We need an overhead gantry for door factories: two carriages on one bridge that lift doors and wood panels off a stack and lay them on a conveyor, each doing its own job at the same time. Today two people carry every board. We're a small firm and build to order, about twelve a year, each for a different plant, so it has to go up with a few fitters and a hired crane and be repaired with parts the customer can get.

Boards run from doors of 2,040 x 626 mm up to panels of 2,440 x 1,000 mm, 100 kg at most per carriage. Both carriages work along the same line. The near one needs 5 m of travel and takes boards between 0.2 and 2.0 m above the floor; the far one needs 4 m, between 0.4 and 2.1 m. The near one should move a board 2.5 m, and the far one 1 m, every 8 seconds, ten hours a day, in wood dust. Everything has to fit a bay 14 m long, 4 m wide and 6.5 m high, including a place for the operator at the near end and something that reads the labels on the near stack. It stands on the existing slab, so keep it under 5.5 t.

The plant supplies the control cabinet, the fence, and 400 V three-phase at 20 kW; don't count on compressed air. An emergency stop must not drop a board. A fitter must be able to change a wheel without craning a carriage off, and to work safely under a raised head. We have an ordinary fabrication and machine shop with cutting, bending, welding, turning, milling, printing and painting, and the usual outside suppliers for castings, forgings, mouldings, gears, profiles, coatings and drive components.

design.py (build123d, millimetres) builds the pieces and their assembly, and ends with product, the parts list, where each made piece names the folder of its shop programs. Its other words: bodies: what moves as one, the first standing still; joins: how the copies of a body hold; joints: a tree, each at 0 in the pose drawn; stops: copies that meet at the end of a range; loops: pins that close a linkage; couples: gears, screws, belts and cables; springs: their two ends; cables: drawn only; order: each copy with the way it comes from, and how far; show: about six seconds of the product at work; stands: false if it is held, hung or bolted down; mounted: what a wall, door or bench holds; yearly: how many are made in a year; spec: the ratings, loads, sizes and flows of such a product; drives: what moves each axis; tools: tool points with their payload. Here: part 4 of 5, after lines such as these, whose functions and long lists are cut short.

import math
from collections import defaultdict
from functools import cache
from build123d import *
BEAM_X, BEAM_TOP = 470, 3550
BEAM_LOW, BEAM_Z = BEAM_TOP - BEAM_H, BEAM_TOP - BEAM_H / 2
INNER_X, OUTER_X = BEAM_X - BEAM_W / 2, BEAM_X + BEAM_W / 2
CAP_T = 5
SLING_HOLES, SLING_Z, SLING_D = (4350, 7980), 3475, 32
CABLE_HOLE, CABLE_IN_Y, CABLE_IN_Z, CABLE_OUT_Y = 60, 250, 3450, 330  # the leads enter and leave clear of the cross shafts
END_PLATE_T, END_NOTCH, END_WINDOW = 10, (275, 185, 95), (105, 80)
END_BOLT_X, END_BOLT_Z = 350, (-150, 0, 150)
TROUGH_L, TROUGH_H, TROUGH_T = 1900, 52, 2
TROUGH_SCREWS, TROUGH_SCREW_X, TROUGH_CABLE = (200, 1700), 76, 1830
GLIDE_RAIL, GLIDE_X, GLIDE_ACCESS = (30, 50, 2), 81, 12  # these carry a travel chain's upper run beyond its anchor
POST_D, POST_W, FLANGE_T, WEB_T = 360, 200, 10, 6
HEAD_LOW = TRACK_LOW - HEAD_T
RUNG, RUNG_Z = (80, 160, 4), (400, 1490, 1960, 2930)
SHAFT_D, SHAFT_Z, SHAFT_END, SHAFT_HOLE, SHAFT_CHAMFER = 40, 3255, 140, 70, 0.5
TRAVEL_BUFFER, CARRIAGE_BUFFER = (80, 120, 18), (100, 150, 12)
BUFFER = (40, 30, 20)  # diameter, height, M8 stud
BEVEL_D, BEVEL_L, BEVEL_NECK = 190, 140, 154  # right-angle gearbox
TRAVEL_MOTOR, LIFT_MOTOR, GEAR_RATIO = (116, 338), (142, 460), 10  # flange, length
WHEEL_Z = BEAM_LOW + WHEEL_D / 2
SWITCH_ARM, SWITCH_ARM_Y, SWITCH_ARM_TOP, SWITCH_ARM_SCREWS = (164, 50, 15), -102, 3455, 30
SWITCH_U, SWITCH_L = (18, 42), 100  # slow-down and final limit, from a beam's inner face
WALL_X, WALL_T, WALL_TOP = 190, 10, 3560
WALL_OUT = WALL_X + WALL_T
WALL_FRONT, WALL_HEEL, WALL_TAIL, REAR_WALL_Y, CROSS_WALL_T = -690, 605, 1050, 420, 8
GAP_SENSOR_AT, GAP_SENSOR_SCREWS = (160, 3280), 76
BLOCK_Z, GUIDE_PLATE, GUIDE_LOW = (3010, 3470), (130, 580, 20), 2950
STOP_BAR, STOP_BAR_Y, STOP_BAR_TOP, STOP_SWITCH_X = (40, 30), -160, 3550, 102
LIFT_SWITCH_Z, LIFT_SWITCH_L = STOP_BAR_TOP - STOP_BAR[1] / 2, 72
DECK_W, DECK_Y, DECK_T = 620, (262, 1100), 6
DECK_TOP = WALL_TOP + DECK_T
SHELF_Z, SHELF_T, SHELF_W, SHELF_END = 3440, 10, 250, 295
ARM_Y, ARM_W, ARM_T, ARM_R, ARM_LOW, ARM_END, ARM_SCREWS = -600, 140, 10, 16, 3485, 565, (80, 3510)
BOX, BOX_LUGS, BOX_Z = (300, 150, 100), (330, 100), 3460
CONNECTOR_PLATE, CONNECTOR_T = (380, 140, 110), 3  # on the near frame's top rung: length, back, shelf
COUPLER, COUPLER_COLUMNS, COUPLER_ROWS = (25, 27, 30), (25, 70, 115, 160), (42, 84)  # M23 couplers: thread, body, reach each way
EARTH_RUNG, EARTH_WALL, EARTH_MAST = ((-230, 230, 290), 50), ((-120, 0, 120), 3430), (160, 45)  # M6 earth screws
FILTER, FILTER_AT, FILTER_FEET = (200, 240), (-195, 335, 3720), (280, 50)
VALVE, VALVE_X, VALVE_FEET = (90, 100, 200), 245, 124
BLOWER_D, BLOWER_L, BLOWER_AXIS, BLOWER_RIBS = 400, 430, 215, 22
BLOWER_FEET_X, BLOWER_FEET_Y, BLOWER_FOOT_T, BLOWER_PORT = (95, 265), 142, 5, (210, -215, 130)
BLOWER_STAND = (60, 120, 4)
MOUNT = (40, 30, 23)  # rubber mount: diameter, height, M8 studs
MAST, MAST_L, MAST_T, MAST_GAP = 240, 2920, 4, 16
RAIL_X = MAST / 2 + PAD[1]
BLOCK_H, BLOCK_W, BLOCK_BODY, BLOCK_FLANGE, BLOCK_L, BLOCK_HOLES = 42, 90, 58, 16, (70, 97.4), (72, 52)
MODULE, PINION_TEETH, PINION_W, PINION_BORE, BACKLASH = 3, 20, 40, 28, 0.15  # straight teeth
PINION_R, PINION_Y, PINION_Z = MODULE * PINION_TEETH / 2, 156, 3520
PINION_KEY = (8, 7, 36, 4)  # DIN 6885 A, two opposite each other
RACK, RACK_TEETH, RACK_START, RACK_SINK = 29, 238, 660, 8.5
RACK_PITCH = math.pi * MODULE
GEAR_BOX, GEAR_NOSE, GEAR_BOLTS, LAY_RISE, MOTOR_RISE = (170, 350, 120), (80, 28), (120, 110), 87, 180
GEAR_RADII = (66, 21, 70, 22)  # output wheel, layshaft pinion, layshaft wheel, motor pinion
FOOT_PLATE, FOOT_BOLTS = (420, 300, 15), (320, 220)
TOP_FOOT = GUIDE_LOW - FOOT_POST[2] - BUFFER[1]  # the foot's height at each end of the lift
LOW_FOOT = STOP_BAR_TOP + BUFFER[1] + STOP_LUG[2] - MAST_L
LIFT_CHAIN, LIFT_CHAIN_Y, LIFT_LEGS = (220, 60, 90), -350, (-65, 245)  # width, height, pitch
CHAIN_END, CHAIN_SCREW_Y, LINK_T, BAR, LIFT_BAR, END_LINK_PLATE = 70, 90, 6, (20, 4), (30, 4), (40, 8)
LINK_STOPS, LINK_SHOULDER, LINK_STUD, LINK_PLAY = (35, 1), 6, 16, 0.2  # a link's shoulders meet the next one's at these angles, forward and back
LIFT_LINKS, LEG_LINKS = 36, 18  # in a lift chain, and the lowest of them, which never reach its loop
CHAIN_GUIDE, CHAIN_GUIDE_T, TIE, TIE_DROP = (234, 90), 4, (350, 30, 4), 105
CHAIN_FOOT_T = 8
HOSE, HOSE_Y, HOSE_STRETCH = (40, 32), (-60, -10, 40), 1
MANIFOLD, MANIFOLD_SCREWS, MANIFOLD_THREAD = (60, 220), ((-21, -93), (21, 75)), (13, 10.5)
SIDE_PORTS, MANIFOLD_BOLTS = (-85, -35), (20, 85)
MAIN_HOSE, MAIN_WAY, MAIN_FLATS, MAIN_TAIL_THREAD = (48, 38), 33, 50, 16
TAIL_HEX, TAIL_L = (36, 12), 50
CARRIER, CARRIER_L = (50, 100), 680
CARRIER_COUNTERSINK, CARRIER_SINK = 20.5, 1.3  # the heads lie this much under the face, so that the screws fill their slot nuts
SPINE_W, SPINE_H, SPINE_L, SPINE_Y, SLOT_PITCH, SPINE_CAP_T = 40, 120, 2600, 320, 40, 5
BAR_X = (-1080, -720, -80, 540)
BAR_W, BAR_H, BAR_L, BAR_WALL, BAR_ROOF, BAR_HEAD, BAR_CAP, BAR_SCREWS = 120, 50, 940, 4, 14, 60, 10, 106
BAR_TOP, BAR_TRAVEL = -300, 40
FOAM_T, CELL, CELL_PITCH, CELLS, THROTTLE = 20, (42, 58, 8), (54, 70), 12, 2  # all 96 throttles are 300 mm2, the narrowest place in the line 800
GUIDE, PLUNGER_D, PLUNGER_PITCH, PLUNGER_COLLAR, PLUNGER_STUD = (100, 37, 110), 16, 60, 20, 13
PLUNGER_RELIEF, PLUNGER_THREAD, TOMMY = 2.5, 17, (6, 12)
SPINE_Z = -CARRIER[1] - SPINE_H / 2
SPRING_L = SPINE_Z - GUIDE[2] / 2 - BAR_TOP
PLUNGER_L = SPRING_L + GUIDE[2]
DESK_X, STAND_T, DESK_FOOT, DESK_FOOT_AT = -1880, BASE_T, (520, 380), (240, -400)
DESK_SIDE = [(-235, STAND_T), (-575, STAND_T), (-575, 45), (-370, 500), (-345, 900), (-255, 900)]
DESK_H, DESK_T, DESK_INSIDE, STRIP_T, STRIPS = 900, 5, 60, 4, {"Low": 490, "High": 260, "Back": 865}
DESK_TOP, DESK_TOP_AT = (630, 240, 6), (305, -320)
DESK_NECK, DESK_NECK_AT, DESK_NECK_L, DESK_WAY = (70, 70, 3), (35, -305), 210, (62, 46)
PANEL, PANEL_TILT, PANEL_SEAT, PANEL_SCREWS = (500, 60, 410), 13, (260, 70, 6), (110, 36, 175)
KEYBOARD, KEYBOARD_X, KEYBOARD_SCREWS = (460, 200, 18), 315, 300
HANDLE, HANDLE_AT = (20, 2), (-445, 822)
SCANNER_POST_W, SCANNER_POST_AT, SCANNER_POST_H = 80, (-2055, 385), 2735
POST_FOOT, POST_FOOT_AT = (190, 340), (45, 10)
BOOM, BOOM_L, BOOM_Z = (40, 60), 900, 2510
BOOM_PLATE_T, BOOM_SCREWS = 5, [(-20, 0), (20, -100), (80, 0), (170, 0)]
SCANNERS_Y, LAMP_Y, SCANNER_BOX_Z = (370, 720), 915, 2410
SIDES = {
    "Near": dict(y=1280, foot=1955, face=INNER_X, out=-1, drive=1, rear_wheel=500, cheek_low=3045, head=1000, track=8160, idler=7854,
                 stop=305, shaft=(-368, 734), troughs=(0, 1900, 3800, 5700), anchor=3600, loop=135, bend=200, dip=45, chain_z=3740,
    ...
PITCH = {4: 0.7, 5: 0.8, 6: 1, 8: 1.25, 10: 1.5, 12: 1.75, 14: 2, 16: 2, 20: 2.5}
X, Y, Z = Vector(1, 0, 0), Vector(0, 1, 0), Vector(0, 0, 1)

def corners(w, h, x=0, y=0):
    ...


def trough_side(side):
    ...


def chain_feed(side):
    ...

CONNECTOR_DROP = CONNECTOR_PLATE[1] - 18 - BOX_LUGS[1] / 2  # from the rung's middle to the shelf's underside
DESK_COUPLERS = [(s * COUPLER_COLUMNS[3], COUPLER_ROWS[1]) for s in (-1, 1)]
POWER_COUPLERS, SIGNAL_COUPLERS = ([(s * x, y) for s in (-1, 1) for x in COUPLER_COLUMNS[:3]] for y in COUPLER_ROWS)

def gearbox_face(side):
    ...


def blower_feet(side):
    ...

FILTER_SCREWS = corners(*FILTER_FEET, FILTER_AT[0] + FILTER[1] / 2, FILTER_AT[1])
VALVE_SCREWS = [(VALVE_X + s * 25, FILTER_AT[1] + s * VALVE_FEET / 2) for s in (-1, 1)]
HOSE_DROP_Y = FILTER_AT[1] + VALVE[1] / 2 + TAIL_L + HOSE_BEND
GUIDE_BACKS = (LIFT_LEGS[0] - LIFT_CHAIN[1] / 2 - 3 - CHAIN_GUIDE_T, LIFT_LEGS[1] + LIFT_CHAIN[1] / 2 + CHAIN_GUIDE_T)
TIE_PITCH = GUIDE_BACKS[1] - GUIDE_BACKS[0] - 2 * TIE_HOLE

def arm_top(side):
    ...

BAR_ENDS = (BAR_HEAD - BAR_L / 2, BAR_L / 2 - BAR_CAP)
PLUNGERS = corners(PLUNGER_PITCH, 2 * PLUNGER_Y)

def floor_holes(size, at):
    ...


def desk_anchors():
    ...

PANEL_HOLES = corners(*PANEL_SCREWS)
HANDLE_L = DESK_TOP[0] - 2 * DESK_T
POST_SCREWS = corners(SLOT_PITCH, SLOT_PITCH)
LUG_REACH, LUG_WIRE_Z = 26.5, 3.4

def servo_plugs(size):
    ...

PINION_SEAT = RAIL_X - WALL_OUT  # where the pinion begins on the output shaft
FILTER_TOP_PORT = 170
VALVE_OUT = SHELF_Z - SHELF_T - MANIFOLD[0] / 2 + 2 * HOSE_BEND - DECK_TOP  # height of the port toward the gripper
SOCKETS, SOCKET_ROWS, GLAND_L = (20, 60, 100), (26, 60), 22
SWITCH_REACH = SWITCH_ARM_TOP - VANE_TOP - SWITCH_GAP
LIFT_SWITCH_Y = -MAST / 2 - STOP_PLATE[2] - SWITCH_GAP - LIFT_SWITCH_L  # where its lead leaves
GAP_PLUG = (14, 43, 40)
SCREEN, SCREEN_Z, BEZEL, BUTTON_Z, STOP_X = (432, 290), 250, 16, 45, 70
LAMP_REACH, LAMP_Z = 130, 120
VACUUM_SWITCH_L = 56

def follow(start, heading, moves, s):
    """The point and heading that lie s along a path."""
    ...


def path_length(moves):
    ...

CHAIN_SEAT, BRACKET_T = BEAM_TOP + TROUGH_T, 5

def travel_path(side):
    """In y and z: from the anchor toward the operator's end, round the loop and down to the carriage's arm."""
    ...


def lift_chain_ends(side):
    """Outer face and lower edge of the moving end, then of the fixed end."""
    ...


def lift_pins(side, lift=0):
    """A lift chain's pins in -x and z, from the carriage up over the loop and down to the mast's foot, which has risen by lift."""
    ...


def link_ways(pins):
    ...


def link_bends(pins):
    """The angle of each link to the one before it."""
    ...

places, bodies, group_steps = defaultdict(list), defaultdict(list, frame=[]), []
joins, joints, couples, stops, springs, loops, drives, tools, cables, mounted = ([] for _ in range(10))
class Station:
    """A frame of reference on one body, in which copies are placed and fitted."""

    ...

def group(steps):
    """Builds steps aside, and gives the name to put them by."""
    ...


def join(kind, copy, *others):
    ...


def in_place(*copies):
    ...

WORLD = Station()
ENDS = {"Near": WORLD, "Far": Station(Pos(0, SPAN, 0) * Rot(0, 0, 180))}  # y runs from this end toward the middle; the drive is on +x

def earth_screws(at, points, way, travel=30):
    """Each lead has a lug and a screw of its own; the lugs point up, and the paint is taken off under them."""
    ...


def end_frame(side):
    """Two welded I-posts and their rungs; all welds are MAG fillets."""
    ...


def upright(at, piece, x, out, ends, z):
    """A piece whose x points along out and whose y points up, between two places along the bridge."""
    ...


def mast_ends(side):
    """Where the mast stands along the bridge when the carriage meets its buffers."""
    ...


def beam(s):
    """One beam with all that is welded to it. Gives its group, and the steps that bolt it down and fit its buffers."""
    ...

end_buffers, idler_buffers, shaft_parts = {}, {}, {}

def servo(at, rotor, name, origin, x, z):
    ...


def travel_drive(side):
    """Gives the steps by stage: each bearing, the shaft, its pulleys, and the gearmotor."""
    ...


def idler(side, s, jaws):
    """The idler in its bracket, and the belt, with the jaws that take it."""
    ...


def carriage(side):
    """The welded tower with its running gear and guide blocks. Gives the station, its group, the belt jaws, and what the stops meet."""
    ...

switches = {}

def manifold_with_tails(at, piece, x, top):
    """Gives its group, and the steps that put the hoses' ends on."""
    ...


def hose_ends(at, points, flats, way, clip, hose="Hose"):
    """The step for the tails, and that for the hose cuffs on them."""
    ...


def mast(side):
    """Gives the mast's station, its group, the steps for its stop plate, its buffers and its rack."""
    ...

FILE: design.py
def lift_drive(side, at, rack):
    """Gives the steps for the gearmotor, and those for the pinion, which follows the mast."""
    size, name = SIDES[side], side.lower()
    d, out = size["drive"], size["drive"] * X
    axis = lambda x, rise=0: (d * x, PINION_Y, PINION_Z + rise)
    mesh = (size["foot"] + RACK_START - PINION_Z) % RACK_PITCH / PINION_R
    tooth = Vector(0, -math.cos(mesh), math.sin(mesh))
    turning, lay = at.hinge(f"{name} pinion", axis(WALL_OUT), X), at.hinge(f"{name} layshaft", axis(WALL_OUT + 60, LAY_RISE), X)
    flange = axis(WALL_OUT + GEAR_BOX[2], MOTOR_RISE)
    motor = servo(at, at.hinge(f"{name} lift rotor", flange, X), "Lift", flange, Z, out)
    output, layshaft = turning.put("Lift output", axis(WALL_OUT), tooth, out), lay.put("Layshaft", axis(WALL_OUT, LAY_RISE), z=out)
    pinion = turning.put("Pinion", axis(RAIL_X), tooth, out)
    keys = [at.step(turning.put("Key 8x7x36", Vector(axis(RAIL_X + PINION_W / 2 + 0.5)) + way * (PINION_BORE / 2 - PINION_KEY[3]), way, out), way, 20) for way in (tooth, -tooth)]
    couples.extend([{"follows": turning.body, "drive": f"{name} lift", "ratio": -math.degrees(1 / PINION_R), "between": [pinion, rack]},
                    {"follows": lay.body, "drive": turning.body, "ratio": -GEAR_RADII[0] / GEAR_RADII[1], "between": [layshaft, output], "unit": True},
                    {"follows": f"{name} lift rotor", "drive": lay.body, "ratio": -GEAR_RADII[2] / GEAR_RADII[3], "between": [motor[-1], layshaft], "unit": True}])
    # 15 N m rated and 38 peak, through 10 : 1 at 95 %, on the pinion's pitch radius
    drives.append({"joint": f"{name} lift", "by": [motor[1], motor[-1]], "rated": 4750, "peak": 12000, "speed": 1000, "brake": True})
    return ([at.step([at.put("Lift gear case", axis(WALL_OUT), d * Y, out), output, layshaft, *motor], Z, 500),
             at.screws("Cap screw M10x25", [(d * WALL_X, y, z) for y, z in corners(*GEAR_BOLTS, PINION_Y, PINION_Z)], -out), *keys],
            [at.step(pinion, -out, 60), at.step(turning.put("Pinion washer", axis(RAIL_X), z=-out), -out, 30), turning.screws("Cap screw M10x20", [axis(RAIL_X - 3)], -out)])


def foot_nuts(at, z):
    return [at.path([at.put("Lock nut M12", (s * FOOT_BOLTS[0] / 2, a * FOOT_BOLTS[1] / 2, z)) for a in (-1, 1)], Z * 20, s * X * 700) for s in (-1, 1)]


def bracket_screws(at, points, way):
    """Through a 3 mm bracket into slot nuts."""
    return [at.screws("Washer M8", points, way, 20), at.screws("Cap screw M8x16", [Vector(p) + way * 1.6 for p in points], way)]


def gripper(side, on_mast):
    """Gives the steps that build the gripper and bolt it under the mast."""
    size, name = SIDES[side], side.lower()
    at = Station(on_mast.place * Pos(0, 0, -FOOT_PLATE[2] - size["neck"]), on_mast.body)
    frames, top = [], -CARRIER[1]
    for s in (-1, 1):
        y, face = s * SPINE_Y, s * (SPINE_Y + SPINE_W / 2)
        spine = at.put("Spine", (0, y, SPINE_Z), Y, X)
        seats = [(x, face, SPINE_Z + a * SLOT_PITCH) for x in BAR_X for a in (-1, 1)]
        nuts = [at.put("Slot nut", p, X, s * Y) for p in seats] + [at.put("Slot nut", (x, y, top)) for x in [-FOOT_BOLTS[0] / 2, FOOT_BOLTS[0] / 2] + [size["eye"]] * (s < 0)]
        steps = [at.step(spine), at.step(nuts, -X, 1900),
                 at.step([at.put("Plunger guide", (x, face, SPINE_Z + GUIDE[2] / 2), s * X) for x in BAR_X], s * Y, 60),
                 at.screws("Washer M8", [(x, face + s * GUIDE[1], z) for x, _, z in seats], s * Y, 20),
                 at.screws("Cap screw M8x50", [(x, face + s * (GUIDE[1] + 1.6), z) for x, _, z in seats], s * Y)]
        guides = steps[2]["put"]
        for a in (-1, 1):
            steps += [at.step(at.put("Spine cap", (a * SPINE_L / 2, y, SPINE_Z), Y, a * X), a * X, 30),
                      at.screws("Cap screw M6x16", [(a * (SPINE_L / 2 + SPINE_CAP_T), y, SPINE_Z + b * SLOT_PITCH) for b in (-1, 1)], a * X)]
        if s < 0:
            steps += [at.step(at.put("Stack sensor", (size["eye"], y, top))), *bracket_screws(at, [(size["eye"], y, top + 3)], Z)]
        frames.append(group(steps))
    carriers = [at.put("Carrier", (s * FOOT_BOLTS[0] / 2, -CARRIER_L / 2, top / 2), X, Y) for s in (-1, 1)]
    steps = [at.step(carriers[0]), at.step(frames, -Z), at.step(carriers[1]), at.screws("Countersunk screw M8x110", [(x, y, -CARRIER_SINK) for x, y in corners(FOOT_BOLTS[0], 2 * SPINE_Y)], Z)]
    for k, (x, guide) in enumerate(zip(BAR_X, guides), 1):
        bar_at = at.on(f"{name} bar {k}")
        middle, low = BAR_TOP - BAR_H / 2, BAR_TOP - BAR_H - FOAM_T
        bar, foam = bar_at.put("Suction bar", (x, 0, BAR_TOP), -X, Y), bar_at.put("Foam pad", (x, 0, low))
        join("glue", foam, bar)
        feet = [(x + a, b) for a, b in PLUNGERS]
        plungers, coils = [bar_at.put("Plunger", (a, b, BAR_TOP), Y) for a, b in feet], [bar_at.put("Plunger spring", (a, b, BAR_TOP)) for a, b in feet]
        springs.extend({"copy": coil, "from": [bar_at.body, at.point((a, b, BAR_TOP))], "to": [at.body, at.point((a, b, BAR_TOP + SPRING_L))]} for coil, (a, b) in zip(coils, feet))
        unit = group([at.step(bar), at.step(bar_at.put("Bar head", (x, BAR_ENDS[0], middle), X, Y), -Y, 30), bar_at.screws("Cap screw M6x70", [(x + s * BAR_SCREWS / 2, -BAR_L / 2, middle) for s in (-1, 1)], -Y),
                      at.step(bar_at.put("Bar cap", (x, BAR_ENDS[1], middle), X, Y), Y, 30), bar_at.screws("Cap screw M6x20", [(x + s * BAR_SCREWS / 2, BAR_L / 2, middle) for s in (-1, 1)], Y),
                      at.step(foam, -Z, 30), at.step(plungers, Z, 30), *hose_ends(bar_at, [(x, 0, BAR_TOP)], X, Z, X), at.step(coils, Z, 220)])
        washers = [bar_at.put("Plunger washer", (a, b, BAR_TOP + PLUNGER_L)) for a, b in feet]
        steps += [at.step(unit, -Z, 200), at.step(washers, Z, 20), bar_at.screws("Cap screw M8x16", [(a, b, BAR_TOP + PLUNGER_L + 2) for a, b in feet], Z)]
        joints.append({"name": bar_at.body, "type": "slide", "on": at.body, "moves": bar_at.body, "at": at.point((x, 0, SPINE_Z)), "axis": [0, 0, 1], "range": [0, BAR_TRAVEL]})
        stops.extend([{"joint": bar_at.body, "at": 0, "between": [washers[1], guide]}, {"joint": bar_at.body, "at": BAR_TRAVEL, "between": [plungers[1], guide]}])
        if k == 3:
            tools.append({"on": carriers[0], "at": at.point((0, 0, low)), "payload_kg": 100})
    bolts, fixing = corners(*FOOT_BOLTS), []
    if size["neck"]:
        flanges = [at.put("Neck flange", (0, 0, z)) for z in (0, size["neck"] - FOOT_PLATE[2])]
        neck = at.put("Neck tube", (0, 0, FOOT_PLATE[2]))
        join("weld", neck, *flanges)
        fixing = [at.step(group([at.step(flanges[0]), at.step(neck), at.step(flanges[1])]), -Z),
                  at.screws("Hex bolt M12x45", [(x, y, size["neck"] - FOOT_PLATE[2]) for x, y in bolts], -Z),
                  *foot_nuts(at, size["neck"] + FOOT_PLATE[2])]
    return fixing + [at.step(group(steps), -Z), at.screws("Hex bolt M12x130", [(x, y, top) for x, y in bolts], -Z), *foot_nuts(at, FOOT_PLATE[2])]


def vacuum_plant(side, at):
    size = SIDES[side]
    x, y, turn = size["blower"]
    seat, way = DECK_TOP + size["stand"], -X if turn else X
    feet = blower_feet(side)
    under = [at.put("Lock nut M8", (a, b, seat - (BLOWER_STAND[2] if size["stand"] else DECK_T)), z=-Z) for a, b in feet]
    return [at.step([at.put("Rubber mount", (a, b, seat)) for a, b in feet], Z, 40), *[at.path(under[k::2], -Z * 30, s * Y * 60) for k, s in enumerate((-1, 1))],
            at.step(at.put("Blower", (x, y, seat + MOUNT[1] + BLOWER_AXIS), way.X * Y, way), Z, 400),
            at.step([at.put("Lock nut M8", (a, b, seat + MOUNT[1] + BLOWER_FOOT_T)) for a, b in feet], Z, 20),
            at.step([at.put("Filter", FILTER_AT, Y, X), at.put("Valve", (VALVE_X, FILTER_AT[1], DECK_TOP))], Z, 500),
            at.screws("Cap screw M8x25", [(a, b, DECK_TOP + 5) for a, b in FILTER_SCREWS + VALVE_SCREWS], Z, 25),
            at.screws("Lock nut M8", [(a, b, WALL_TOP) for a, b in FILTER_SCREWS + VALVE_SCREWS], -Z, 30)]


chain_middles = defaultdict(list)


def lift_chain(side, at, on_mast):
    """Link by link from the carriage over the loop; the last one is pinned to the straight leg on the mast."""
    plane, pins = Station(at.place * Plane((0, LIFT_CHAIN_Y, 0), x_dir=-X, z_dir=Y).location, at.body), lift_pins(side)[:-LEG_LINKS]
    on, links = plane, [plane.put("Fixed end link", Vector(pins[0]) - Y * CHAIN_END, Y)]
    for k, (pin, way, bend) in enumerate(zip(pins, link_ways(pins), link_bends(pins))):
        on = on.hinge(f"{side.lower()} link {k + 1}", (*pin, 0), Z)
        joints[-1] |= {"range": [round(-LINK_STOPS[0] - bend, 3), round((LINK_STOPS[1] if k else 0) - bend, 3)], "limp": True}
        links.append(on.put("Lift link", (*pin, 0), way))
        chain_middles[side].append((on, Vector(pin) + way * LIFT_CHAIN[2] / 2, way))
    loops.append({"between": [on.body, on_mast.body], "at": plane.point((*pins[-1], 0)), "axis": plane.way(Z)})
    leg = plane.on(on_mast.body)
    chain_middles[side].append((leg, Vector(pins[-1]) - Y * LIFT_CHAIN[2] / 2, -Y))
    return [in_place(link) for link in [*links, leg.put("Chain leg", (*pins[-1], 0), -Y)]]


def chains(side, at, on_mast):
    size, d = SIDES[side], SIDES[side]["drive"]
    x, steps, rails, seats = d * BEAM_X, [], [], []
    for y in size["troughs"]:
        steps.append(WORLD.step(WORLD.put("Trough", (x, y, BEAM_TOP), Y)))
        if beyond := y > size["anchor"]:
            rails.append(WORLD.step([upright(WORLD, "Glide rail", x + s * GLIDE_X, s * X, (y, y + TROUGH_L), CHAIN_SEAT + GLIDE_RAIL[1] / 2) for s in (-1, 1)]))
        seats += [(x + s * TROUGH_SCREW_X, y + a, CHAIN_SEAT + beyond * GLIDE_RAIL[2]) for a in TROUGH_SCREWS for s in (-1, 1) if y + a != size["anchor"]]
    troughs = steps + rails + [WORLD.screws("Button screw M6x10", seats, Z, 70), cable_bush(WORLD, (x, chain_feed(side), CHAIN_SEAT), Z, steps[1]["put"][0])]
    travel = in_place(WORLD.put(f"{side} chain run", (x, 0, 0), Y, X), WORLD.on(at.body).put(f"{side} chain loop", (x, 0, 0), Y, X))
    lift = lift_chain(side, at, on_mast)
    manifold_, cuffs = manifold_with_tails(on_mast, "Gripper manifold", LIFT_LEGS[0], 0)
    (foot_x, foot_z), (fixed_x, fixed_z) = lift_chain_ends(side)
    steps = [at.step(at.put(f"{side} chain arm", (d * WALL_OUT, ARM_Y, arm_top(side)), d * Y, -Z)),
             at.screws("Cap screw M10x20", [(d * WALL_X, ARM_Y + s * ARM_SCREWS[0] / 2, ARM_SCREWS[1]) for s in (-1, 1)], -d * X),
             travel, WORLD.screws("Button screw M6x16", [(x + s * TROUGH_SCREW_X, size["anchor"], CHAIN_SEAT + BRACKET_T) for s in (-1, 1)], Z),
             at.screws("Button screw M6x16", [(x + s * TROUGH_SCREW_X, ARM_Y, arm_top(side) + BRACKET_T) for s in (-1, 1)], Z),
             on_mast.step(manifold_, -Z, 150), on_mast.screws("Cap screw M8x16", [(foot_x - CHAIN_FOOT_T, LIFT_CHAIN_Y + y, -MANIFOLD[0] / 2) for y in MANIFOLD_BOLTS], -X),
             *cuffs, *lift, on_mast.screws("Cap screw M8x16", [(foot_x - CHAIN_FOOT_T, LIFT_CHAIN_Y + s * CHAIN_SCREW_Y, foot_z - size["foot"] + CHAIN_END / 2) for s in (-1, 1)], -X),
             at.screws("Cap screw M8x25", [(fixed_x + CHAIN_GUIDE_T, LIFT_CHAIN_Y + s * CHAIN_SCREW_Y, fixed_z + CHAIN_END / 2) for s in (-1, 1)], X),
             at.path([at.put("Lock nut M8", (fixed_x - END_LINK_PLATE[1], LIFT_CHAIN_Y + s * CHAIN_SCREW_Y, fixed_z + CHAIN_END / 2), z=-X) for s in (-1, 1)], -X * 130, Z * 200, -Y * 600)]
    middle, front, z = sum(GUIDE_BACKS) / 2, LIFT_CHAIN_Y - CHAIN_GUIDE[0] / 2, size["guide_top"] - TIE_DROP
    steps += [at.step(at.put("Tie bar", (middle, front, z), X, -Y), -Y, 50), at.screws("Cap screw M4x8", [(middle + s * TIE_PITCH / 2, front - TIE[2], z) for s in (-1, 1)], -Y)]
    return troughs, steps


def machine(side):
    """One carriage with its mast, gripper, drives and supplies. Gives the steps that run it onto its tracks, those that follow, and its two stations."""
    size, name = SIDES[side], side.lower()
    at, tower, jaws, met = carriage(side)
    on_mast, column, stop_plate, mast_buffers, rack = mast(side)
    gearmotor, pinion = lift_drive(side, at, rack)
    troughs, supplies = chains(side, at, on_mast)
    belts = idler(side, -1, jaws) + idler(side, 1, jaws)
    travel, buffers = [y - size["y"] for y in mast_ends(side)], [end_buffers[side, 1], idler_buffers[side, 1]][::size["drive"]]
    lift = [LOW_FOOT - size["foot"], TOP_FOOT - size["foot"]]
    joints[:0] = [{"name": f"{name} travel", "type": "slide", "on": "frame", "moves": at.body, "at": at.point((0, 0, WHEEL_Z)), "axis": [0, 1, 0], "range": travel},
                  {"name": f"{name} lift", "type": "slide", "on": at.body, "moves": on_mast.body, "at": at.point((0, 0, sum(BLOCK_Z) / 2)), "axis": [0, 0, 1], "range": lift}]
    stops.extend({"joint": f"{name} travel", "at": travel[k], "between": [met[size["drive"], k], buffers[k]]} for k in (0, 1))
    stops.extend({"joint": f"{name} lift", "at": v, "between": [buffer, other]} for v, buffer, other in zip(lift, mast_buffers, (met["bar"], met["plate", -1])))
    entry = (Y * 7800, Z * 1300) if side == "Near" else (-Y * 4900, -Z * 1300)  # over the open end of its tracks
    steps = [*belts, *switches[side], *gearmotor, on_mast.step(column, -Z, size["foot"] + MAST_L - GUIDE_LOW + 5), *stop_plate, *pinion,
             *vacuum_plant(side, at), *supplies, *gripper(side, on_mast)]
    return [*troughs, at.path(tower, *entry)], steps, at, on_mast


def cable_bush(at, origin, way, wall):
    bush = at.put("Cable bush", origin, z=way)
    join("press", bush, wall)
    return at.step(bush, way, 60)


def bridge():
    (front, front_bolts), (rear, rear_bolts) = beam(-1), beam(1)
    # The near shaft goes into the rear beam by hand; the front beam is then set down on its posts and barred over the last 60.
    # With its taper bushes slack and its keys out, that shaft can also be put in or drawn out through the rear beam when both beams stand.
    bearings, shaft, pulleys, gear = travel_drive("Near")
    steps = [WORLD.step(rear), *rear_bolts, *bearings[1], WORLD.step(group([WORLD.step(shaft), *pulleys]), -X, 450),
             WORLD.path(group([WORLD.step(front), *bearings[-1]]), -X * 60, Z * 600), *front_bolts, *gear]
    bearings, shaft, pulleys, gear = travel_drive("Far")
    steps += [*bearings[-1], *bearings[1], ENDS["Far"].step(shaft, X, 1400), *pulleys, *gear]
    for at in ENDS.values():
        steps += [at.step(at.put("End plate", (0, END_PLATE_T - CAP_T, BEAM_Z), X, -Y), -Y, 50), at.screws("Cap screw M10x30", [(s * END_BOLT_X, -CAP_T, BEAM_Z + z) for s in (-1, 1) for z in END_BOLT_Z], -Y)]
    steps += [cable_bush(WORLD, (s * INNER_X, CABLE_IN_Y, CABLE_IN_Z), -s * X, f"{name} beam near-1") for s, name in ((-1, "Front"), (1, "Rear"))]
    steps.append(cable_bush(ENDS["Far"], (OUTER_X, CABLE_OUT_Y, SLING_Z), X, "Front beam far-1"))
    face = (POST_D + RUNG[0]) / 2
    shelf = RUNG_Z[-1] - CONNECTOR_DROP
    steps += [*earth_screws(WORLD, [(x, face, RUNG_Z[-1] + EARTH_RUNG[1]) for x in EARTH_RUNG[0]], Y, 900), WORLD.step(WORLD.put("Connector plate", (0, face, shelf)), Y, 150),
              WORLD.screws("Cap screw M6x12", [(x, face + CONNECTOR_T, z) for x, z in corners(*BOX_LUGS, 0, RUNG_Z[-1])], Y, 150)]
    for piece, seats in (("Power coupler", POWER_COUPLERS), ("Signal coupler", SIGNAL_COUPLERS + DESK_COUPLERS)):
        steps += [WORLD.screws(piece, [(x, face + y, shelf + CONNECTOR_T) for x, y in seats], Z, 40), WORLD.screws("Coupler nut", [(x, face + y, shelf) for x, y in seats], -Z, 40)]
    return steps

DESK, SCANNER_POST = Station(Pos(DESK_X, 0, 0)), Station(Pos(*SCANNER_POST_AT))
ON_SEAT = Station(DESK.place * Pos(0, DESK_NECK_AT[1], DESK_H + DESK_TOP[2] + DESK_NECK_L) * Rot(-PANEL_TILT, 0, 0))


def anchored(at, foot, points):
    step = at.screws("Stand anchor", [(x, y, STAND_T) for x, y in points], Z, 50)
    mounted.extend([foot, *step["put"]])
    return step


def desk():
    at, middle, z = DESK, DESK_T + DESK_INSIDE / 2, DESK_H + DESK_TOP[2]
    foot, top = at.put("Desk foot"), at.put("Desk top", (0, 0, DESK_H))
    sides, strips = [at.put("Desk side", (x, 0, 0), Y, X) for x in (0, DESK_T + DESK_INSIDE)], []
    for name, start, end, inward in (("Low", 2, 3, 1), ("High", 3, 4, 1), ("Back", 0, 5, -1)):
        a, b = (Vector(middle, *DESK_SIDE[k]) for k in (start, end))
        along = (b - a).normalized()
        strips.append(at.put(f"{name} desk strip", a + along * 5 + along.cross(X) * inward * STRIP_T, X, along))
    neck, seat = at.put("Desk neck", (*DESK_NECK_AT, z)), ON_SEAT.put("Panel seat")
    left = DESK_TOP_AT[0] - DESK_TOP[0] / 2
    brackets = [at.put("Handle bracket", (x, 0, 0), Y, X) for x in (left, left + DESK_T + HANDLE_L)]
    handle = at.put("Desk handle", (left + DESK_T, *HANDLE_AT), Y, X)
    for side in sides:
        join("weld", side, foot, top, *strips)
    join("weld", neck, top, seat)
    for bracket in brackets:
        join("weld", bracket, top, handle)
    stand = group([at.step(foot), at.step(sides[0]), at.step(strips, X), at.step(sides[1], X), at.step(top), at.step(neck), at.step(seat), at.step(brackets, -Z), at.step(handle, -Y)])
    panel = [ON_SEAT.put(f"Panel {piece}", (0, 0, PANEL_SEAT[2])) for piece in ("housing", "bezel", "screen")]
    join("glue", *panel)
    panel.append(ON_SEAT.put("Stop button", (STOP_X, -PANEL[1] / 2, PANEL_SEAT[2] + BUTTON_Z), z=-Y))
    return [at.step(stand), anchored(at, foot, desk_anchors()), at.step(at.put("Keyboard", (KEYBOARD_X, DESK_TOP_AT[1], z)), -Y),
            at.screws("Cap screw M6x12", [(KEYBOARD_X + s * KEYBOARD_SCREWS / 2, DESK_TOP_AT[1], DESK_H) for s in (-1, 1)], -Z),
            ON_SEAT.step(panel), ON_SEAT.screws("Cap screw M6x16", [(x, y, 0) for x, y in PANEL_HOLES], -Z)]


def scanner_post():
    at, face = SCANNER_POST, -SCANNER_POST_W / 2
    x, top, low = face + BOOM[0] / 2, BOOM_Z + BOOM[1] / 2, BOOM_Z - BOOM[1] / 2
    foot, lugs = at.put("Scanner foot"), [(SLOT_PITCH / 2, face, SCANNER_BOX_Z + s * 70) for s in (-1, 1)]
    seats = [(face, y, BOOM_Z + z) for y, z in BOOM_SCREWS]
    lamp = [at.put("Lamp stem", (x, LAMP_Y, top)), at.put("Lamp dome", (x, LAMP_Y + LAMP_REACH, top + LAMP_Z))]
    join("glue", *lamp)
    post = group([at.step(foot), at.step(at.put("Scanner post", (0, 0, STAND_T))), at.screws("Countersunk screw M10x45", [(a, b, 0) for a, b in POST_SCREWS], -Z),
                  at.step([at.put("Slot nut", p, Z, -X) for p in seats[:2]] + [at.put("Slot nut", p, Z, -Y) for p in lugs], Z, 500)])
    slot_nuts = [at.put("Slot nut", p, Y, -X) for p in seats[2:]] + [at.put("Slot nut", (x, y, low), Y, -Z) for y in SCANNERS_Y] + [at.put("Slot nut", (x, LAMP_Y, top), Y)]
    boom = group([at.step(at.put("Scanner boom", (x, -face, BOOM_Z), X, Y)), at.step(slot_nuts, Y, BOOM_L + 50)])
    return [at.step(post), anchored(at, foot, floor_holes(POST_FOOT, POST_FOOT_AT)), at.step(boom, Y, 100), at.step(at.put("Boom plate", (face - BOOM_PLATE_T, 0, BOOM_Z), Y, X), -X, 50),
            at.screws("Cap screw M8x16", [(a - BOOM_PLATE_T, b, c) for a, b, c in seats], -X),
            at.step([at.put("Scanner", (x, y, low), -X, -Z) for y in SCANNERS_Y], -Z, 50), *bracket_screws(at, [(x, y, low - 3) for y in SCANNERS_Y], -Z),
            at.step(at.put("Scanner box", (SLOT_PITCH / 2, face, SCANNER_BOX_Z), X, -Y), -Y, 50), *bracket_screws(at, [(a, b - 3, c) for a, b, c in lugs], -Y),
            at.step(lamp, Z, 50), *bracket_screws(at, [(x, LAMP_Y, top + 3)], Z)]


order = end_frame("Near") + end_frame("Far") + bridge()
STATIONS, fitting_ = {}, []
for side_ in SIDES:
    entry_, steps_, *STATIONS[side_] = machine(side_)
    order += entry_
    fitting_ += steps_
order += fitting_ + desk() + scanner_post()


# ======== Cables and hoses
# The cabinet, with its isolator, drives, safety controller and PLC, stands apart. Each of its leads plugs into a screened coupler of its own on the near frame,
# six for power (6 poles, 630 V 30 A) and eight for signals (12 poles); its earth lead goes to the outermost lug beside them.
#   400 V 3~ 50 Hz, 50 A, from the cabinet's main breaker; earth runs in every power cable
#     frame, carriages and masts are bonded by 6 mm2 leads of their own (green-yellow), which also drain the boards' static charge
#   565 V DC link, from a fused 20 kW supply module, shared by the four drives; its chopper and braking resistor, 27 ohms, 3 kW, 22 kW peak, take what all four give back
#     travel servo, each: 7 A, 21 A peak; servo drive 10/25 A with safe torque off; 4 x 2.5 + 2 x 1 mm2 screened (orange; the far motor's leads are black), which also feeds its brake
#     lift servo, each: 10 A, 26 A peak; servo drive 14/35 A with safe torque off; 4 x 2.5 + 2 x 1 mm2 screened (orange), with its brake
#   400 V 3~ again, fused, for each blower: 4.7 A; motor starter with overload relay, which stays on in a stop; 4 x 1.5 + 2 x 0.5 mm2 (black), with its thermal switch
#   24 V DC, 20 A, from the cabinet's switched-mode supply
#     four brakes, 1 A each: the drives' brake outputs; four absolute encoders: the drives' feedback inputs (green)
#     carriage I/O module, each: 2 A and fieldbus (grey); it drives the vacuum valve, which leaves the bars on the blower when it has no current,
#       and reads the vacuum switch, the three switches, the stack sensor and, on the far carriage, the gap sensor (black)
#     operator panel and keyboard 2 A; scanners and beacon 1 A, through the scanner box
#     emergency stop: two channels through the desk's conduit to the safety controller, which cuts all four drives and drops the brakes
# The controller slows each axis near its ends and keeps the carriages apart by the encoders. These back it up:
#   a carriage that passes its slow-down switch at over 1.4 m/s, or reaches its final switch, is stopped at full torque; from 2 m/s that takes 400
#   a mast that reaches a vane without slowing is stopped likewise, in 90; both carriages stop when the gap sensor leaves them less than their stopping distances
# The vacuum switch on the gripper allows a lift from 160 mbar: an empty gripper has 130, one with the narrowest door 175. A board is held only while the blower runs;
# the plant's fence and light curtain keep people out from under the grippers, and a mast is pinned before anyone works under it.
# Leads are tied to the steel and to the chains' end brackets; the ties aren't drawn
EARTH = "#9bb52c rubber"
ORANGE, GREEN, BLACK, GREY_CABLE, BEIGE = "#d9651c rubber", "#3f7d4a rubber", "black rubber", "#8b8d8c rubber", "#d2b27c plastic"
SOCKET_TOP, COUPLER_Z = BOX[1] / 2 + GLAND_L, RUNG_Z[-1] - CONNECTOR_DROP + CONNECTOR_T
# diameter, colour, coupler on the near frame, place in the beam's hole, lane across the beam
LEADS = {"travel power": (14, ORANGE, (2, 0), (-15, -9), -50), "travel encoder": (8, GREEN, (2, 1), (0, -17), -68), "lift power": (14, ORANGE, (1, 0), (-15, 9), 18),
         "lift encoder": (8, GREEN, (1, 1), (15, -9), 6.5), "blower": (11, BLACK, (0, 0), (0, 17), -3.5), "control": (9, GREY_CABLE, (0, 1), (15, 9), -14), "earth": (5, EARTH, None, (0, 0), -22)}


def rung_lug(x):
    return WORLD, (x, (POST_D + RUNG[0]) / 2 + LUG_WIRE_Z, RUNG_Z[-1] + EARTH_RUNG[1] + LUG_REACH), Z


def base_socket(side, lead):
    if lead == "earth":
        return rung_lug(trough_side(side) * EARTH_RUNG[0][1])
    column, row = LEADS[lead][2]
    return WORLD, (trough_side(side) * COUPLER_COLUMNS[column], (POST_D + RUNG[0]) / 2 + COUPLER_ROWS[row], COUPLER_Z + COUPLER[2]), Z


def carriage_socket(at, x, row, way):
    return at, (x, WALL_FRONT - SOCKET_ROWS[row], BOX_Z + SOCKET_TOP), way


def into_beam(side, lead):
    """From its coupler up through the beam's inner wall and into a lane along it."""
    b, (_, _, _, (dy, dz), lane) = trough_side(side), LEADS[lead]
    start, y, z = base_socket(side, lead), CABLE_IN_Y + dy, CABLE_IN_Z + dz
    return [start, (WORLD, (b * (WALL_OUT + dz / 2), y, z - 200), Z), (WORLD, (b * (INNER_X - 50), y, z), b * X), (WORLD, (b * (INNER_X + 10), y, z), b * X),
            (WORLD, (b * (BEAM_X + lane), y + 110, z), Y)]


def along_links(side, lane):
    """Through every second link of a lift chain, lane from its middle."""
    return [(link, middle + Z * lane, way) for link, middle, way in chain_middles[side][::2]]


def through_chain(side, lead):
    """Along the beam, up through its top and round the travel chain to the carriage."""
    at, size, path = STATIONS[side][0], SIDES[side], travel_path(side)
    route, feed = into_beam(side, lead), chain_feed(side)
    x, _, z = route[-1][1]
    route += [(WORLD, (x, feed - 90, z), Y), (WORLD, (x, feed + 2, BEAM_TOP - 18), Z), (WORLD, (x, feed - 50, CHAIN_SEAT + 30), -Y), (WORLD, (x, *path[0]), -Y)]
    run = [path_length(path[2][:k]) for k in range(1, 6)]
    for s in [run[0] + k * (run[1] - run[0]) / 3 for k in range(4)] + run[2:]:
        y, z, a = follow(*path, s)
        route.append((at, (x, y - size["y"], z), (0, math.cos(a), math.sin(a))))
    return route


def drive_cables(side):
    at, end, size, d = STATIONS[side][0], ENDS[side], SIDES[side], SIDES[side]["drive"]
    motor = gearbox_face(side) + BEVEL_L / 2
    for lead, (up, across, along) in zip(("travel encoder", "travel power"), servo_plugs(TRAVEL_MOTOR)):
        x, y, z = motor + across, SHAFT_END - up, SHAFT_Z + BEVEL_NECK + along
        if side == "Near":
            low = HEAD_LOW - 20 - across / 2
            route = [base_socket(side, lead), ((COUPLER_COLUMNS[2] + 10, 170, low), -Y), ((300, -30, low), X), ((x - 130, -30, low), X), ((x, -45, low + 140), Z)]
        else:
            route, high = into_beam(side, lead), SLING_Z + across / 2
            route += [(end, (-route[-1][1][0], CABLE_OUT_Y + 140, high), -Y), (end, (OUTER_X - 20, CABLE_OUT_Y, high), X), (end, (OUTER_X + 20, CABLE_OUT_Y, high), X),
                      (end, (OUTER_X + 110, SHAFT_END, high), -Y), (end, (x - 70, y - 85, high + 10), X)]
        WORLD.cable(LEADS[lead][0], LEADS[lead][1] if side == "Near" else BLACK, *route, (end, (x, y - 85, z - 90), Z), (end, (x, y, z), Y))
    for lead, (up, across, along) in zip(("lift encoder", "lift power"), servo_plugs(LIFT_MOTOR)[::-1]):
        x, y, z = d * (WALL_OUT + GEAR_BOX[2] + along), PINION_Y + across, PINION_Z + MOTOR_RISE + up
        at.cable(*LEADS[lead][:2], *through_chain(side, lead), ((x, y - 110, z + 65 + across / 2), Y), ((x, y, z), -Z))
    x, y, _ = size["blower"]
    z = DECK_TOP + size["stand"] + MOUNT[1] + BLOWER_AXIS + 118
    at.cable(*LEADS["blower"][:2], *through_chain(side, "blower"), ((d * 420, PINION_Y, PINION_Z + MOTOR_RISE + 85), Y), ((d * 400, y - 250, z - 120), (0, 1, 0.4)),
             ((x + d * 480, y, z), -d * X), ((x + d * 270, y, z), -d * X))
    at.cable(*LEADS["control"][:2], *through_chain(side, "control"), ((d * 390, ARM_Y + 110, size["chain_z"] + 20), -d * X),
             ((d * 60, WALL_FRONT + 40, size["chain_z"] + 20), (-d * 0.5, -1, 0)), carriage_socket(at, d * SOCKETS[0], 1, -Z))


def sensor_cables(side):
    (at, on_mast), size, d = STATIONS[side], SIDES[side], SIDES[side]["drive"]
    for row, u in enumerate(SWITCH_U[::-1]):
        x, z, y = d * (INNER_X - u), SWITCH_ARM_TOP + SWITCH_L - SWITCH_REACH, WALL_FRONT - SOCKET_ROWS[row]
        at.cable(5, BLACK, ((x, SWITCH_ARM_Y, z), Z), ((x, SWITCH_ARM_Y - 40, z + 40), -Y), ((x, y + 70, z + 40), -Y), ((d * 260, y, z + 80), (-d, 0, 0.7)),
                 ((d * 140, y, WALL_TOP + 45), -d * X), carriage_socket(at, d * SOCKETS[2], row, -Z))
    if side == "Far":
        x, y, z = GAP_SENSOR_AT[0] + GAP_PLUG[0], WALL_FRONT - GAP_PLUG[2], GAP_SENSOR_AT[1] + GAP_PLUG[1]
        at.cable(5, BLACK, ((x, y, z), Z), ((x, y, WALL_TOP), Z), ((x - 40, y + 7, WALL_TOP + 35), -X), carriage_socket(at, SOCKETS[2], 0, -Z))
    at.cable(5, BLACK, ((STOP_SWITCH_X, LIFT_SWITCH_Y, LIFT_SWITCH_Z), -Y), ((STOP_SWITCH_X - 20, WALL_FRONT + 160, LIFT_SWITCH_Z), -Y),
             ((SOCKETS[0], WALL_FRONT + 10, WALL_TOP + 45), -Y), carriage_socket(at, SOCKETS[0], 0, -Z))
    x, beside_shelf, z = DECK_W / 2 + 30, SHELF_END + 10, SHELF_Z - 25
    at.cable(6, BLACK, ((VALVE_X + VALVE[0] / 2 + 22, FILTER_AT[1], DECK_TOP + 150), X), ((x, FILTER_AT[1], DECK_TOP + 110), -Z), ((x, FILTER_AT[1], z + 70), -Z),
             ((beside_shelf, FILTER_AT[1] - 70, z), -Y), ((beside_shelf, WALL_FRONT, z), -Y), ((beside_shelf, WALL_FRONT - 85, z + 110), Z), ((150, WALL_FRONT - 85, WALL_TOP + 90), -X),
             carriage_socket(at, SOCKETS[1], 1, -Z))
    lane, plug = LIFT_CHAIN_Y + 72, Vector(LIFT_LEGS[0], LIFT_CHAIN_Y + MANIFOLD[1] / 2 + VACUUM_SWITCH_L, -MANIFOLD[0] / 2)
    at.cable(5, BLACK, carriage_socket(at, -SOCKETS[0], 0, Z), ((0, WALL_FRONT + 30, WALL_TOP + 45), Y), ((115, lane - 70, SHELF_Z + 50), Y), ((LIFT_LEGS[1] - 60, lane, SHELF_Z + 45), X),
             ((LIFT_LEGS[1], lane, SHELF_Z + 100), Z), *along_links(side, lane - LIFT_CHAIN_Y), (on_mast, (LIFT_LEGS[0], lane, 90), -Z), (on_mast, (LIFT_LEGS[0] + 45, lane, 25), (1, 0, -0.5)),
             (on_mast, plug + (70, -30, 10), Y), (on_mast, plug + (22, 22, 0), -X), (on_mast, plug, -Y))
    lane, top = LIFT_CHAIN_Y - 92, -FOOT_PLATE[2] - size["neck"] - CARRIER[1]
    way = math.copysign(1, size["eye"])
    spine = [((-30, lane - 50, top + 50), -X), ((-200, lane, top + 30), (-1, 0.6, 0)), ((-340, -SPINE_Y + 30, top + 8), -X), ((size["eye"] + 200, -SPINE_Y + 30, top + 8), -X)] if way < 0 else \
        [((size["eye"] - 60, lane, top + 150), X), ((size["eye"] + 130, -SPINE_Y, top + 130), Y)]
    at.cable(6, BLACK, carriage_socket(at, SOCKETS[1], 0, Z), ((SOCKETS[1] + 10, WALL_FRONT + 30, WALL_TOP + 45), Y), ((130, lane - 40, SHELF_Z + 50), (0.6, 1, -0.4)),
             ((LIFT_LEGS[1] - 50, lane, SHELF_Z + 35), X), ((LIFT_LEGS[1], lane, SHELF_Z + 90), Z),
             *along_links(side, lane - LIFT_CHAIN_Y), (on_mast, (LIFT_LEGS[0], lane, 90), -Z),
             (on_mast, (LIFT_LEGS[0] + 55, lane, 35), X), *[(on_mast, *stop) for stop in spine], (on_mast, (size["eye"] + 44, 59 - SPINE_Y, top + 130), -X))


def earth_leads(side):
    (at, on_mast), size, d = STATIONS[side], SIDES[side], SIDES[side]["drive"]
    x, y, z, lane = d * EARTH_WALL[0][2], WALL_FRONT + CROSS_WALL_T + LUG_WIRE_Z, EARTH_WALL[1] + LUG_REACH, LIFT_CHAIN_Y + 92
    at.cable(5, EARTH, *through_chain(side, "earth"), ((d * 370, ARM_Y + 100, size["chain_z"] + 5), -d * X), ((d * 190, ARM_Y + 40, size["chain_z"] + 5), (-d, -0.5, 0)),
             ((x, y + 25, WALL_TOP + 20), -Z), ((x, y, z), -Z))
    foot = Vector(lift_chain_ends(side)[0][0] + LUG_WIRE_Z, LIFT_CHAIN_Y + EARTH_MAST[0], EARTH_MAST[1] + LUG_REACH)
    at.cable(5, EARTH, ((0, y, z), Z), ((30, y + 60, z + 45), (0.5, 1, 0)), ((100, lane - 70, SHELF_Z + 35), Y), ((LIFT_LEGS[1] - 60, lane, SHELF_Z + 35), X), ((LIFT_LEGS[1], lane, SHELF_Z + 95), Z),
             *along_links(side, lane - LIFT_CHAIN_Y), (on_mast, (LIFT_LEGS[0], lane, 90), -Z), (on_mast, (LIFT_LEGS[0] + 45, lane, 35), X), (on_mast, (5, lane + 40, 60), (0, 1, 1)),
             (on_mast, foot + (40, 0, 45), -X), (on_mast, foot, -Z))


def hoses(side):
    (at, on_mast), size, d = STATIONS[side], SIDES[side], SIDES[side]["drive"]
    x, y, _ = size["blower"]
    inlet = Vector(x + d * (BLOWER_PORT[0] + 10), y + d * BLOWER_PORT[1], DECK_TOP + size["stand"] + MOUNT[1] + BLOWER_PORT[2])
    port = Vector(FILTER_AT) + (FILTER_TOP_PORT, 0, FILTER[0] / 2 + 5)
    arch = [(inlet + (190, -60, 30), (0.2, -1, 0.5)), (port + (90, 60, 150), (-1, -0.7, 0))] if side == "Near" else \
        [(inlet + (-300, 0, 150), Z), (inlet + (-290, -170, 330), -Y), (port + (-120, 230, 100), (0.6, -1, 0.1)), (port + (-40, 75, 135), (0.6, -1, 0))]
    at.cable(MAIN_HOSE[0], BEIGE, (inlet, d * X), *arch, (port, -Z))
    at.cable(MAIN_HOSE[0], BEIGE, (Vector(FILTER_AT) + X * (FILTER[1] + 10), X), ((VALVE_X - VALVE[0] / 2 - 10, *FILTER_AT[1:]), X))
    x, y, z, low = VALVE_X, FILTER_AT[1] + VALVE[1] / 2, DECK_TOP + VALVE_OUT, SHELF_Z - SHELF_T - MANIFOLD[0] / 2
    at.cable(MAIN_HOSE[0], BEIGE, ((x, y + 10, z), Y), ((x, y + TAIL_L, z), Y), ((x, HOSE_DROP_Y, (z + low) / 2), -Z), ((x, y + TAIL_L, low), -Y),
             ((x, LIFT_CHAIN_Y + MANIFOLD[1] / 2 + TAIL_HEX[1] + 2, low), -Y))
    for y in HOSE_Y:
        at.cable(HOSE[0], BEIGE, ((LIFT_LEGS[1], LIFT_CHAIN_Y + y, SHELF_Z - SHELF_T + TAIL_HEX[1] + 2), Z), *along_links(side, y),
                 (on_mast, (LIFT_LEGS[0], LIFT_CHAIN_Y + y, TAIL_HEX[1] + 2), -Z))
    top, z = -FOOT_PLATE[2] - size["neck"], -MANIFOLD[0] / 2
    outer, inner = (LIFT_CHAIN_Y + y for y in SIDE_PORTS)
    routes = [(-1, outer, [((-330, outer, z), -X), ((-850, -150, top - 25), (-1, 0.7, 0))]), (-1, inner, [((-300, inner, z), -X), ((-560, -130, top - 25), (-1, 1, 0))]),
              (1, inner, [((200, inner, z), X), ((310, -230, top - 45), (0, 1, -0.5)), ((180, -60, top - 135), (-1, 0.4, -0.1))]),
              (1, outer, [((230, outer, z), X), ((410, -170, top - 10), (0.6, 1, 0))])]
    for k, (x, (s, y, route)) in enumerate(zip(BAR_X, routes), 1):
        on_mast.cable(HOSE[0], BEIGE, ((LIFT_LEGS[0] + s * (MANIFOLD[0] / 2 + TAIL_HEX[1] + 2), y, z), s * X), *route,
                      (on_mast.on(f"{side.lower()} bar {k}"), (x, 0, top + BAR_TOP + TAIL_HEX[1] + TAIL_L), -Z), (on_mast.on(f"{side.lower()} bar {k}"), (x, 0, top + BAR_TOP + TAIL_HEX[1] + 2), -Z))


def desk_cables():
    (x, y), floor = DESK_NECK_AT, 15
    routes = {-1: [((x + 5, -400, 790), (0.3, -0.5, -1)), ((190, -400, 130), (0.15, 0, -1)), ((290, -260, STAND_T + floor), (0.7, 1, 0)), ((800, -170, floor), X), ((1750, -140, floor), X), ((1860, 120, floor), (-0.2, 1, 0))],
              1: [((x + 15.5, -365, 835), (0, -1, -0.3)), ((x + 110, -415, 850), X), ((290, -400, 830), (1, 0, -0.5)), ((790, -440, 140), (0.6, 0, -1)), ((1000, -400, floor), (1, 0.3, 0)), ((1800, -200, floor), (1, 0.5, 0)), ((1900, 120, floor), (0.2, 1, 0))]}
    post, rung, inlet, bend = BEAM_X - (POST_W + WEB_T) / 4, (POST_D + RUNG[0]) / 2, COUPLER_Z - COUPLER[2], 120
    for (s, route), coupler in zip(routes.items(), DESK_COUPLERS):  # two corrugated conduits, which shield the panel's leads from the edges of the neck and from feet
        DESK.cable(2 * floor, BLACK, (ON_SEAT, (x + s * 15.5, 0, PANEL_SEAT[2]), -Z), ((x + s * 15.5, y, DESK_H), -Z), *route, (WORLD, (s * 170, POST_D / 2 + 100, floor + 20), (s, 0.1, 0.3)),
                   (WORLD, (s * post, POST_D / 2 + 100, 300), Z), (WORLD, (s * post, POST_D / 2 + 100, inlet - 2 * bend), Z),
                   (WORLD, ((s * post + coupler[0]) / 2, rung + coupler[1], inlet - bend), -s * X), (WORLD, (coupler[0], rung + coupler[1], inlet), Z))
    DESK.cable(5, BLACK, ((KEYBOARD_X, DESK_TOP_AT[1] + KEYBOARD[1] / 2, DESK_H + 14), Y), ((KEYBOARD_X, -185, DESK_H + 60), Z), (ON_SEAT, (KEYBOARD_X, 10, PANEL_SEAT[2]), Z))
    at, face, low = SCANNER_POST, -SCANNER_POST_W / 2, BOOM_Z - BOOM[1] / 2
    ends = [((-20, y + 11, low - 70), -Y) for y in SCANNERS_Y] + [((-20, LAMP_Y + LAMP_REACH, low + BOOM[1]), -Z)]
    for k, start in enumerate(ends):
        x = face - 14 - 8 * k
        at.cable(6, GREY_CABLE, start, ((x, start[0][1] - 130, low - 15), -Y), ((x, 120, low - 10), -Y), ((x + 5, face - 10, SCANNER_BOX_Z + 25 * k - 20), (0.5, -1, -0.3)),
                 ((SLOT_PITCH / 2 - 30, face - 30, SCANNER_BOX_Z + 25 * k - 25), X))
    at.cable(8, GREY_CABLE, ((70, face - 25, SCANNER_BOX_Z - 55), -Z), ((0, face - 6, SCANNER_BOX_Z - 300), -Z), ((0, face - 6, 160), -Z), ((20, -120, 40), (0, -1, -0.3)), ((30, -260, 4), -Y),
             (DESK, (100, -130, 4), (0.5, -1, 0)), (DESK, (85, -225, 200), Z), (DESK, (85, -190, DESK_H), Z), (ON_SEAT, (PANEL[0] - 100, 10, PANEL_SEAT[2]), Z))


for side_ in SIDES:
    drive_cables(side_)
    sensor_cables(side_)
    earth_leads(side_)
    hoses(side_)
desk_cables()


# ======== The parts list
GREY, RED, ZINC = "#cfcfcb paint", "#c4201a paint", "zinc steel"
S235, S355, ALUMINIUM, EXTRUDED = "mild steel S235", "structural steel S355", "aluminium 6061-T6", "aluminium 6063-T6"
MADE = [
    (S355, GREY, "Front beam near, Front beam far, Rear beam near, Rear beam far, Post track, Inner track, Outer track"),
    (S235, GREY, "Doubler, Beam cap, Near packer, Far packer, End lug, End plate, Post flange, Post web, Stiffener, Base plate, Near head plate, Far head plate, Rung, Box rung, "
                 "Knee bar, Knee cap, Knee strut, Gusset, Idler foot, Idler cheek, Jack plate, Stop block, Stop rib, Switch vane, Lantern base, Lantern tube, Lantern end, Torque arm, Blower stand, "
                 "Desk foot, Desk side, Low desk strip, High desk strip, Back desk strip, Desk top, Desk neck, Panel seat, Handle bracket, Desk handle"),
    (S235, RED, "Near cheek, Far cheek, Right roller block, Left roller block, Fixed jaw, Cross tube, Side tube, Side tube cap, Cheek spacer, Tower wall, Cross wall, Stop bar, Deck, Chain shelf, "
                "Near chain guide, Far chain guide, Near chain arm, Far chain arm, Chain foot, Mast shell, Mast vane, Bumper, Diaphragm, Buffer arm, Buffer plate"),
    (S355, RED, "Rail pad, Upper rail pad, Rack pad, Foot plate"),
    (S235, "#8d8f90 paint", "Neck flange, Neck tube"),
    (S235, "#3a3632 paint", "Stop plate, Stop lug"),
    (S235, ZINC, "Guide plate, Bearing cover, Foot post, Tie bar, Idler sleeve, Scanner foot, Boom plate"),
    ("galvanised steel DX51D", "#9aa6a8 zinc steel", "Trough, Connector plate"),
    ("steel C45", "bright steel", "Near shaft, Far shaft"),
    ("steel C45", "blackened steel", "Wheel, Idler axle"),
    ("alloy steel 42CrMo4", "blackened steel", "Wheel axle"),  # from quenched and tempered bar
    (S235, "bright steel", "Guide shim"),
    ("alloy steel 42CrMo4", "ground steel", "Pinion"),
    ("stainless steel 303", "stainless steel", "Plunger"),
    ("spring steel", "blackened steel", "Plunger spring"),
    (ALUMINIUM, "#9a9b98 anodised aluminium", "Idler, Idler flange"),
    (ALUMINIUM, "aluminium", "Carrier, Toothed jaw, Tower manifold, Gripper manifold, Switch arm"),
    (EXTRUDED, "aluminium", "Spine, Suction bar, Scanner post, Scanner boom, Glide rail"),
    (ALUMINIUM, "#1d2478 anodised aluminium", "Bar head"),
    (ALUMINIUM, "#202022 anodised aluminium", "Bar cap"),
    (ALUMINIUM, "#c4201a anodised aluminium", "Spine cap"),
    ("acetal (POM)", "black plastic", "Plunger guide"),
    ("foam", "black foam", "Foam pad"),  # soft closed-cell EPDM, which the vacuum squeezes by a quarter
]


def thread(male, d, start, end, pitch=None):
    return {"male": male, "d": d, "pitch": pitch or PITCH[d], "from": list(start), "to": list(end)}


def bought(name, material, finish, grams, *threads, **more):
    return {"bought": name, "material": material, "finish": finish, "grams": grams, **({"threads": list(threads)} if threads else {}), **more}


TRAVEL_GEARMOTOR = "servo gearmotor 400 V 3.1 kW 11 N m, IP65, 24 V brake, absolute encoder, with 10:1 hypoid gearbox, hollow shaft 40"
LIFT_GEARMOTOR = "servo gearmotor 400 V 4.7 kW 15 N m, IP65, 24 V brake 32 N m, absolute encoder, with 10:1 parallel-shaft gearbox"
UCF, DOUBLE_ROW = "flanged bearing unit UCF208, shaft 40, bolts 102 apart", "double-row angular contact ball bearing 3205-2RS, 25 x 52 x 20.6"
WIRED_BOX = "terminal box IP65 300 x 150 x 100, fitted with 12 keyed sockets, 17 terminals and a 24 V fieldbus I/O module"
PULLEY, RUBBER_BUSH = "timing pulley HTD 32-14M-40, flanged, with taper clamp bush 2517 for shaft 40", "rubber bush 12 x 32 x 20 with steel sleeve 32 long"
OPERATOR_PANEL = "operator panel 19 inch, 24 V 45 W, IP65, with push buttons and a two-channel emergency stop"
BEACON = "LED signal beacon 70 mm, 24 V 3 W, on a stem"
STANDARD = {"Cap screw": "ISO4762", "Thread lock screw": "ISO4762", "Hex bolt": "ISO4017", "Nut": "ISO4032", "Lock nut": "ISO7040", "Washer": "ISO7089", "Button screw": "ISO7380", "Countersunk screw": "ISO10642"}
pieces = {name: {"folder": name.lower().replace(" ", "_"), "material": material, "finish": finish} for material, finish, names in MADE for name in names.split(", ")}
pieces["Plunger"]["threads"] = [thread(True, 10, (0, 0, -PLUNGER_RELIEF), (0, 0, -PLUNGER_STUD))]
pieces["Suction bar"]["threads"] = [thread(False, 10, (x, 0, z), (x, -BAR_ROOF, z)) for x, z in PLUNGERS]
pieces |= {name: {"bought": f"{STANDARD[kind]} {size}"} for name in places for kind, _, size in [name.rpartition(" ")] if kind in STANDARD}
pieces |= {
    "Floor anchor": bought("resin anchor M20 with washer and nut", "steel", ZINC, 240),
    "Stand anchor": bought("resin anchor M12 with washer and nut", "steel", ZINC, 65),
    "Dowel": {"bought": "ISO2338 16x36"},
    "Plunger washer": bought("mudguard washer 8.4 x 30 x 2", "steel", ZINC, 10),
    "Large washer M10": bought("large washer ISO7093 M10, 30 x 2.5", "steel", ZINC, 12),
    "Pinion washer": bought("shaft end washer 10.5 x 36 x 3", "steel", ZINC, 22),
    "Shaft washer": bought("shaft end washer 10.5 x 50 x 4", "steel", ZINC, 58),
    "Key 12x8x50": bought("parallel key DIN6885 A 12 x 8 x 50", "steel C45", "bright steel", 36),
    "Key 8x7x36": bought("parallel key DIN6885 A 8 x 7 x 36", "steel C45", "bright steel", 15),
    "Buffer": bought("polyurethane buffer 40 x 30, M8 stud", "polyurethane", "#c9a544 rubber", 60, thread(True, 8, (0, 0, 0), (0, 0, -BUFFER[2]))),
    "Travel buffer": bought("cellular polyurethane crane buffer 80 x 120, M12 stud, 600 J", "polyurethane", "#35332e rubber", 420, thread(True, 12, (0, 0, 0), (0, 0, -TRAVEL_BUFFER[2]))),
    "Carriage buffer": bought("cellular polyurethane crane buffer 100 x 150, M12 stud, 1150 J", "polyurethane", "#35332e rubber", 760, thread(True, 12, (0, 0, 0), (0, 0, -CARRIAGE_BUFFER[2]))),
    "Pulley": bought(PULLEY, "cast iron", "blackened steel", 3500),
    "Taper bush": bought(PULLEY, "cast iron", "blackened steel", 1250),
    "Bush sleeve": bought(RUBBER_BUSH, "steel", ZINC, 50),
    "Bush rubber": bought(RUBBER_BUSH, "rubber", "black rubber", 12),
    "Lock pin": bought("ball lock pin 16 x 80 with T-handle, 17-4 PH", "stainless steel", "stainless steel", 210),
    "Cable bush": bought("rubber grommet for a 60 mm hole", "rubber", "black rubber", 9),
    "Rubber mount": bought("rubber buffer mount 40 x 30 M8, two studs 23 mm", "rubber", "black rubber", 100,
                           thread(True, 8, (0, 0, 0), (0, 0, -MOUNT[2])), thread(True, 8, (0, 0, MOUNT[1]), (0, 0, MOUNT[1] + MOUNT[2]))),
    "Bearing housing": bought(UCF, "cast iron", "dark grey paint", 1280),
    "Bearing outer ring": bought(UCF, "bearing steel 100Cr6 with rubber seals", "bright steel", 341),
    "Bearing inner ring": bought(UCF, "bearing steel 100Cr6", "bright steel", 279),
    "Inner ring": bought(DOUBLE_ROW, "bearing steel 100Cr6", "bright steel", 70),
    "Outer ring": bought(DOUBLE_ROW, "bearing steel 100Cr6", "bright steel", 110),
    "Rail": bought("profile rail 30, 2680 long", "bearing steel", "ground steel", 11980),
    "Runner block": bought("profile rail carriage 30, flanged, double wipers, 38.7 kN", "bearing steel", "ground steel", 1090,
                           *[thread(False, 10, (x, y, BLOCK_H), (x, y, BLOCK_H - BLOCK_FLANGE)) for x, y in corners(*BLOCK_HOLES[::-1])]),
    "Rack": bought("gear rack module 3, 29 x 29, hardened and ground, 238 teeth", "steel C45", "ground steel", 12700),
    "Bevel case": bought(TRAVEL_GEARMOTOR, "aluminium", "#26282a paint", 10500),
    "Hollow shaft": bought(TRAVEL_GEARMOTOR, "steel", "bright steel", 3200),
    "Lift gear case": bought(LIFT_GEARMOTOR, "aluminium", "#e6e3da paint", 11000, *[thread(False, 10, (x, y, 0), (x, y, 20)) for x, y in corners(*GEAR_BOLTS)]),
    "Lift output": bought(LIFT_GEARMOTOR, "steel", "bright steel", 3900, thread(False, 10, (0, 0, PINION_SEAT + 0.5), (0, 0, PINION_SEAT + 22.5))),
    "Layshaft": bought(LIFT_GEARMOTOR, "steel", "bright steel", 4000),
    "Blower": bought("side channel blower 400 V 2.2 kW, 200 mbar, with relief valve, non-return valve and thermal switch", "aluminium", "#e8e2cf paint", 31000),
    "Filter": bought("vacuum inlet filter 5 micron, 200 mm can", "steel", "#ded5b4 paint", 4200),
    "Valve": bought("3/2 vacuum changeover solenoid valve 24 V 30 W, bore 32", "aluminium", "#3b5fa8 paint", 3800),
    "Terminal box": bought(WIRED_BOX, "PC", "light grey plastic", 900),
    "Box lid": bought(WIRED_BOX, "PC", "light grey plastic", 260),
    "Terminal row": bought(WIRED_BOX, "PA6 V0", "grey plastic", 330),
    "IO module": bought(WIRED_BOX, "PC", "dark grey plastic", 280),
    "Power coupler": bought("screened M23 bulkhead power coupler, 6 poles, 630 V 30 A, IP67", "brass", "nickel", 130, thread(True, COUPLER[0], (0, 0, 0), (0, 0, -12), 1.5)),
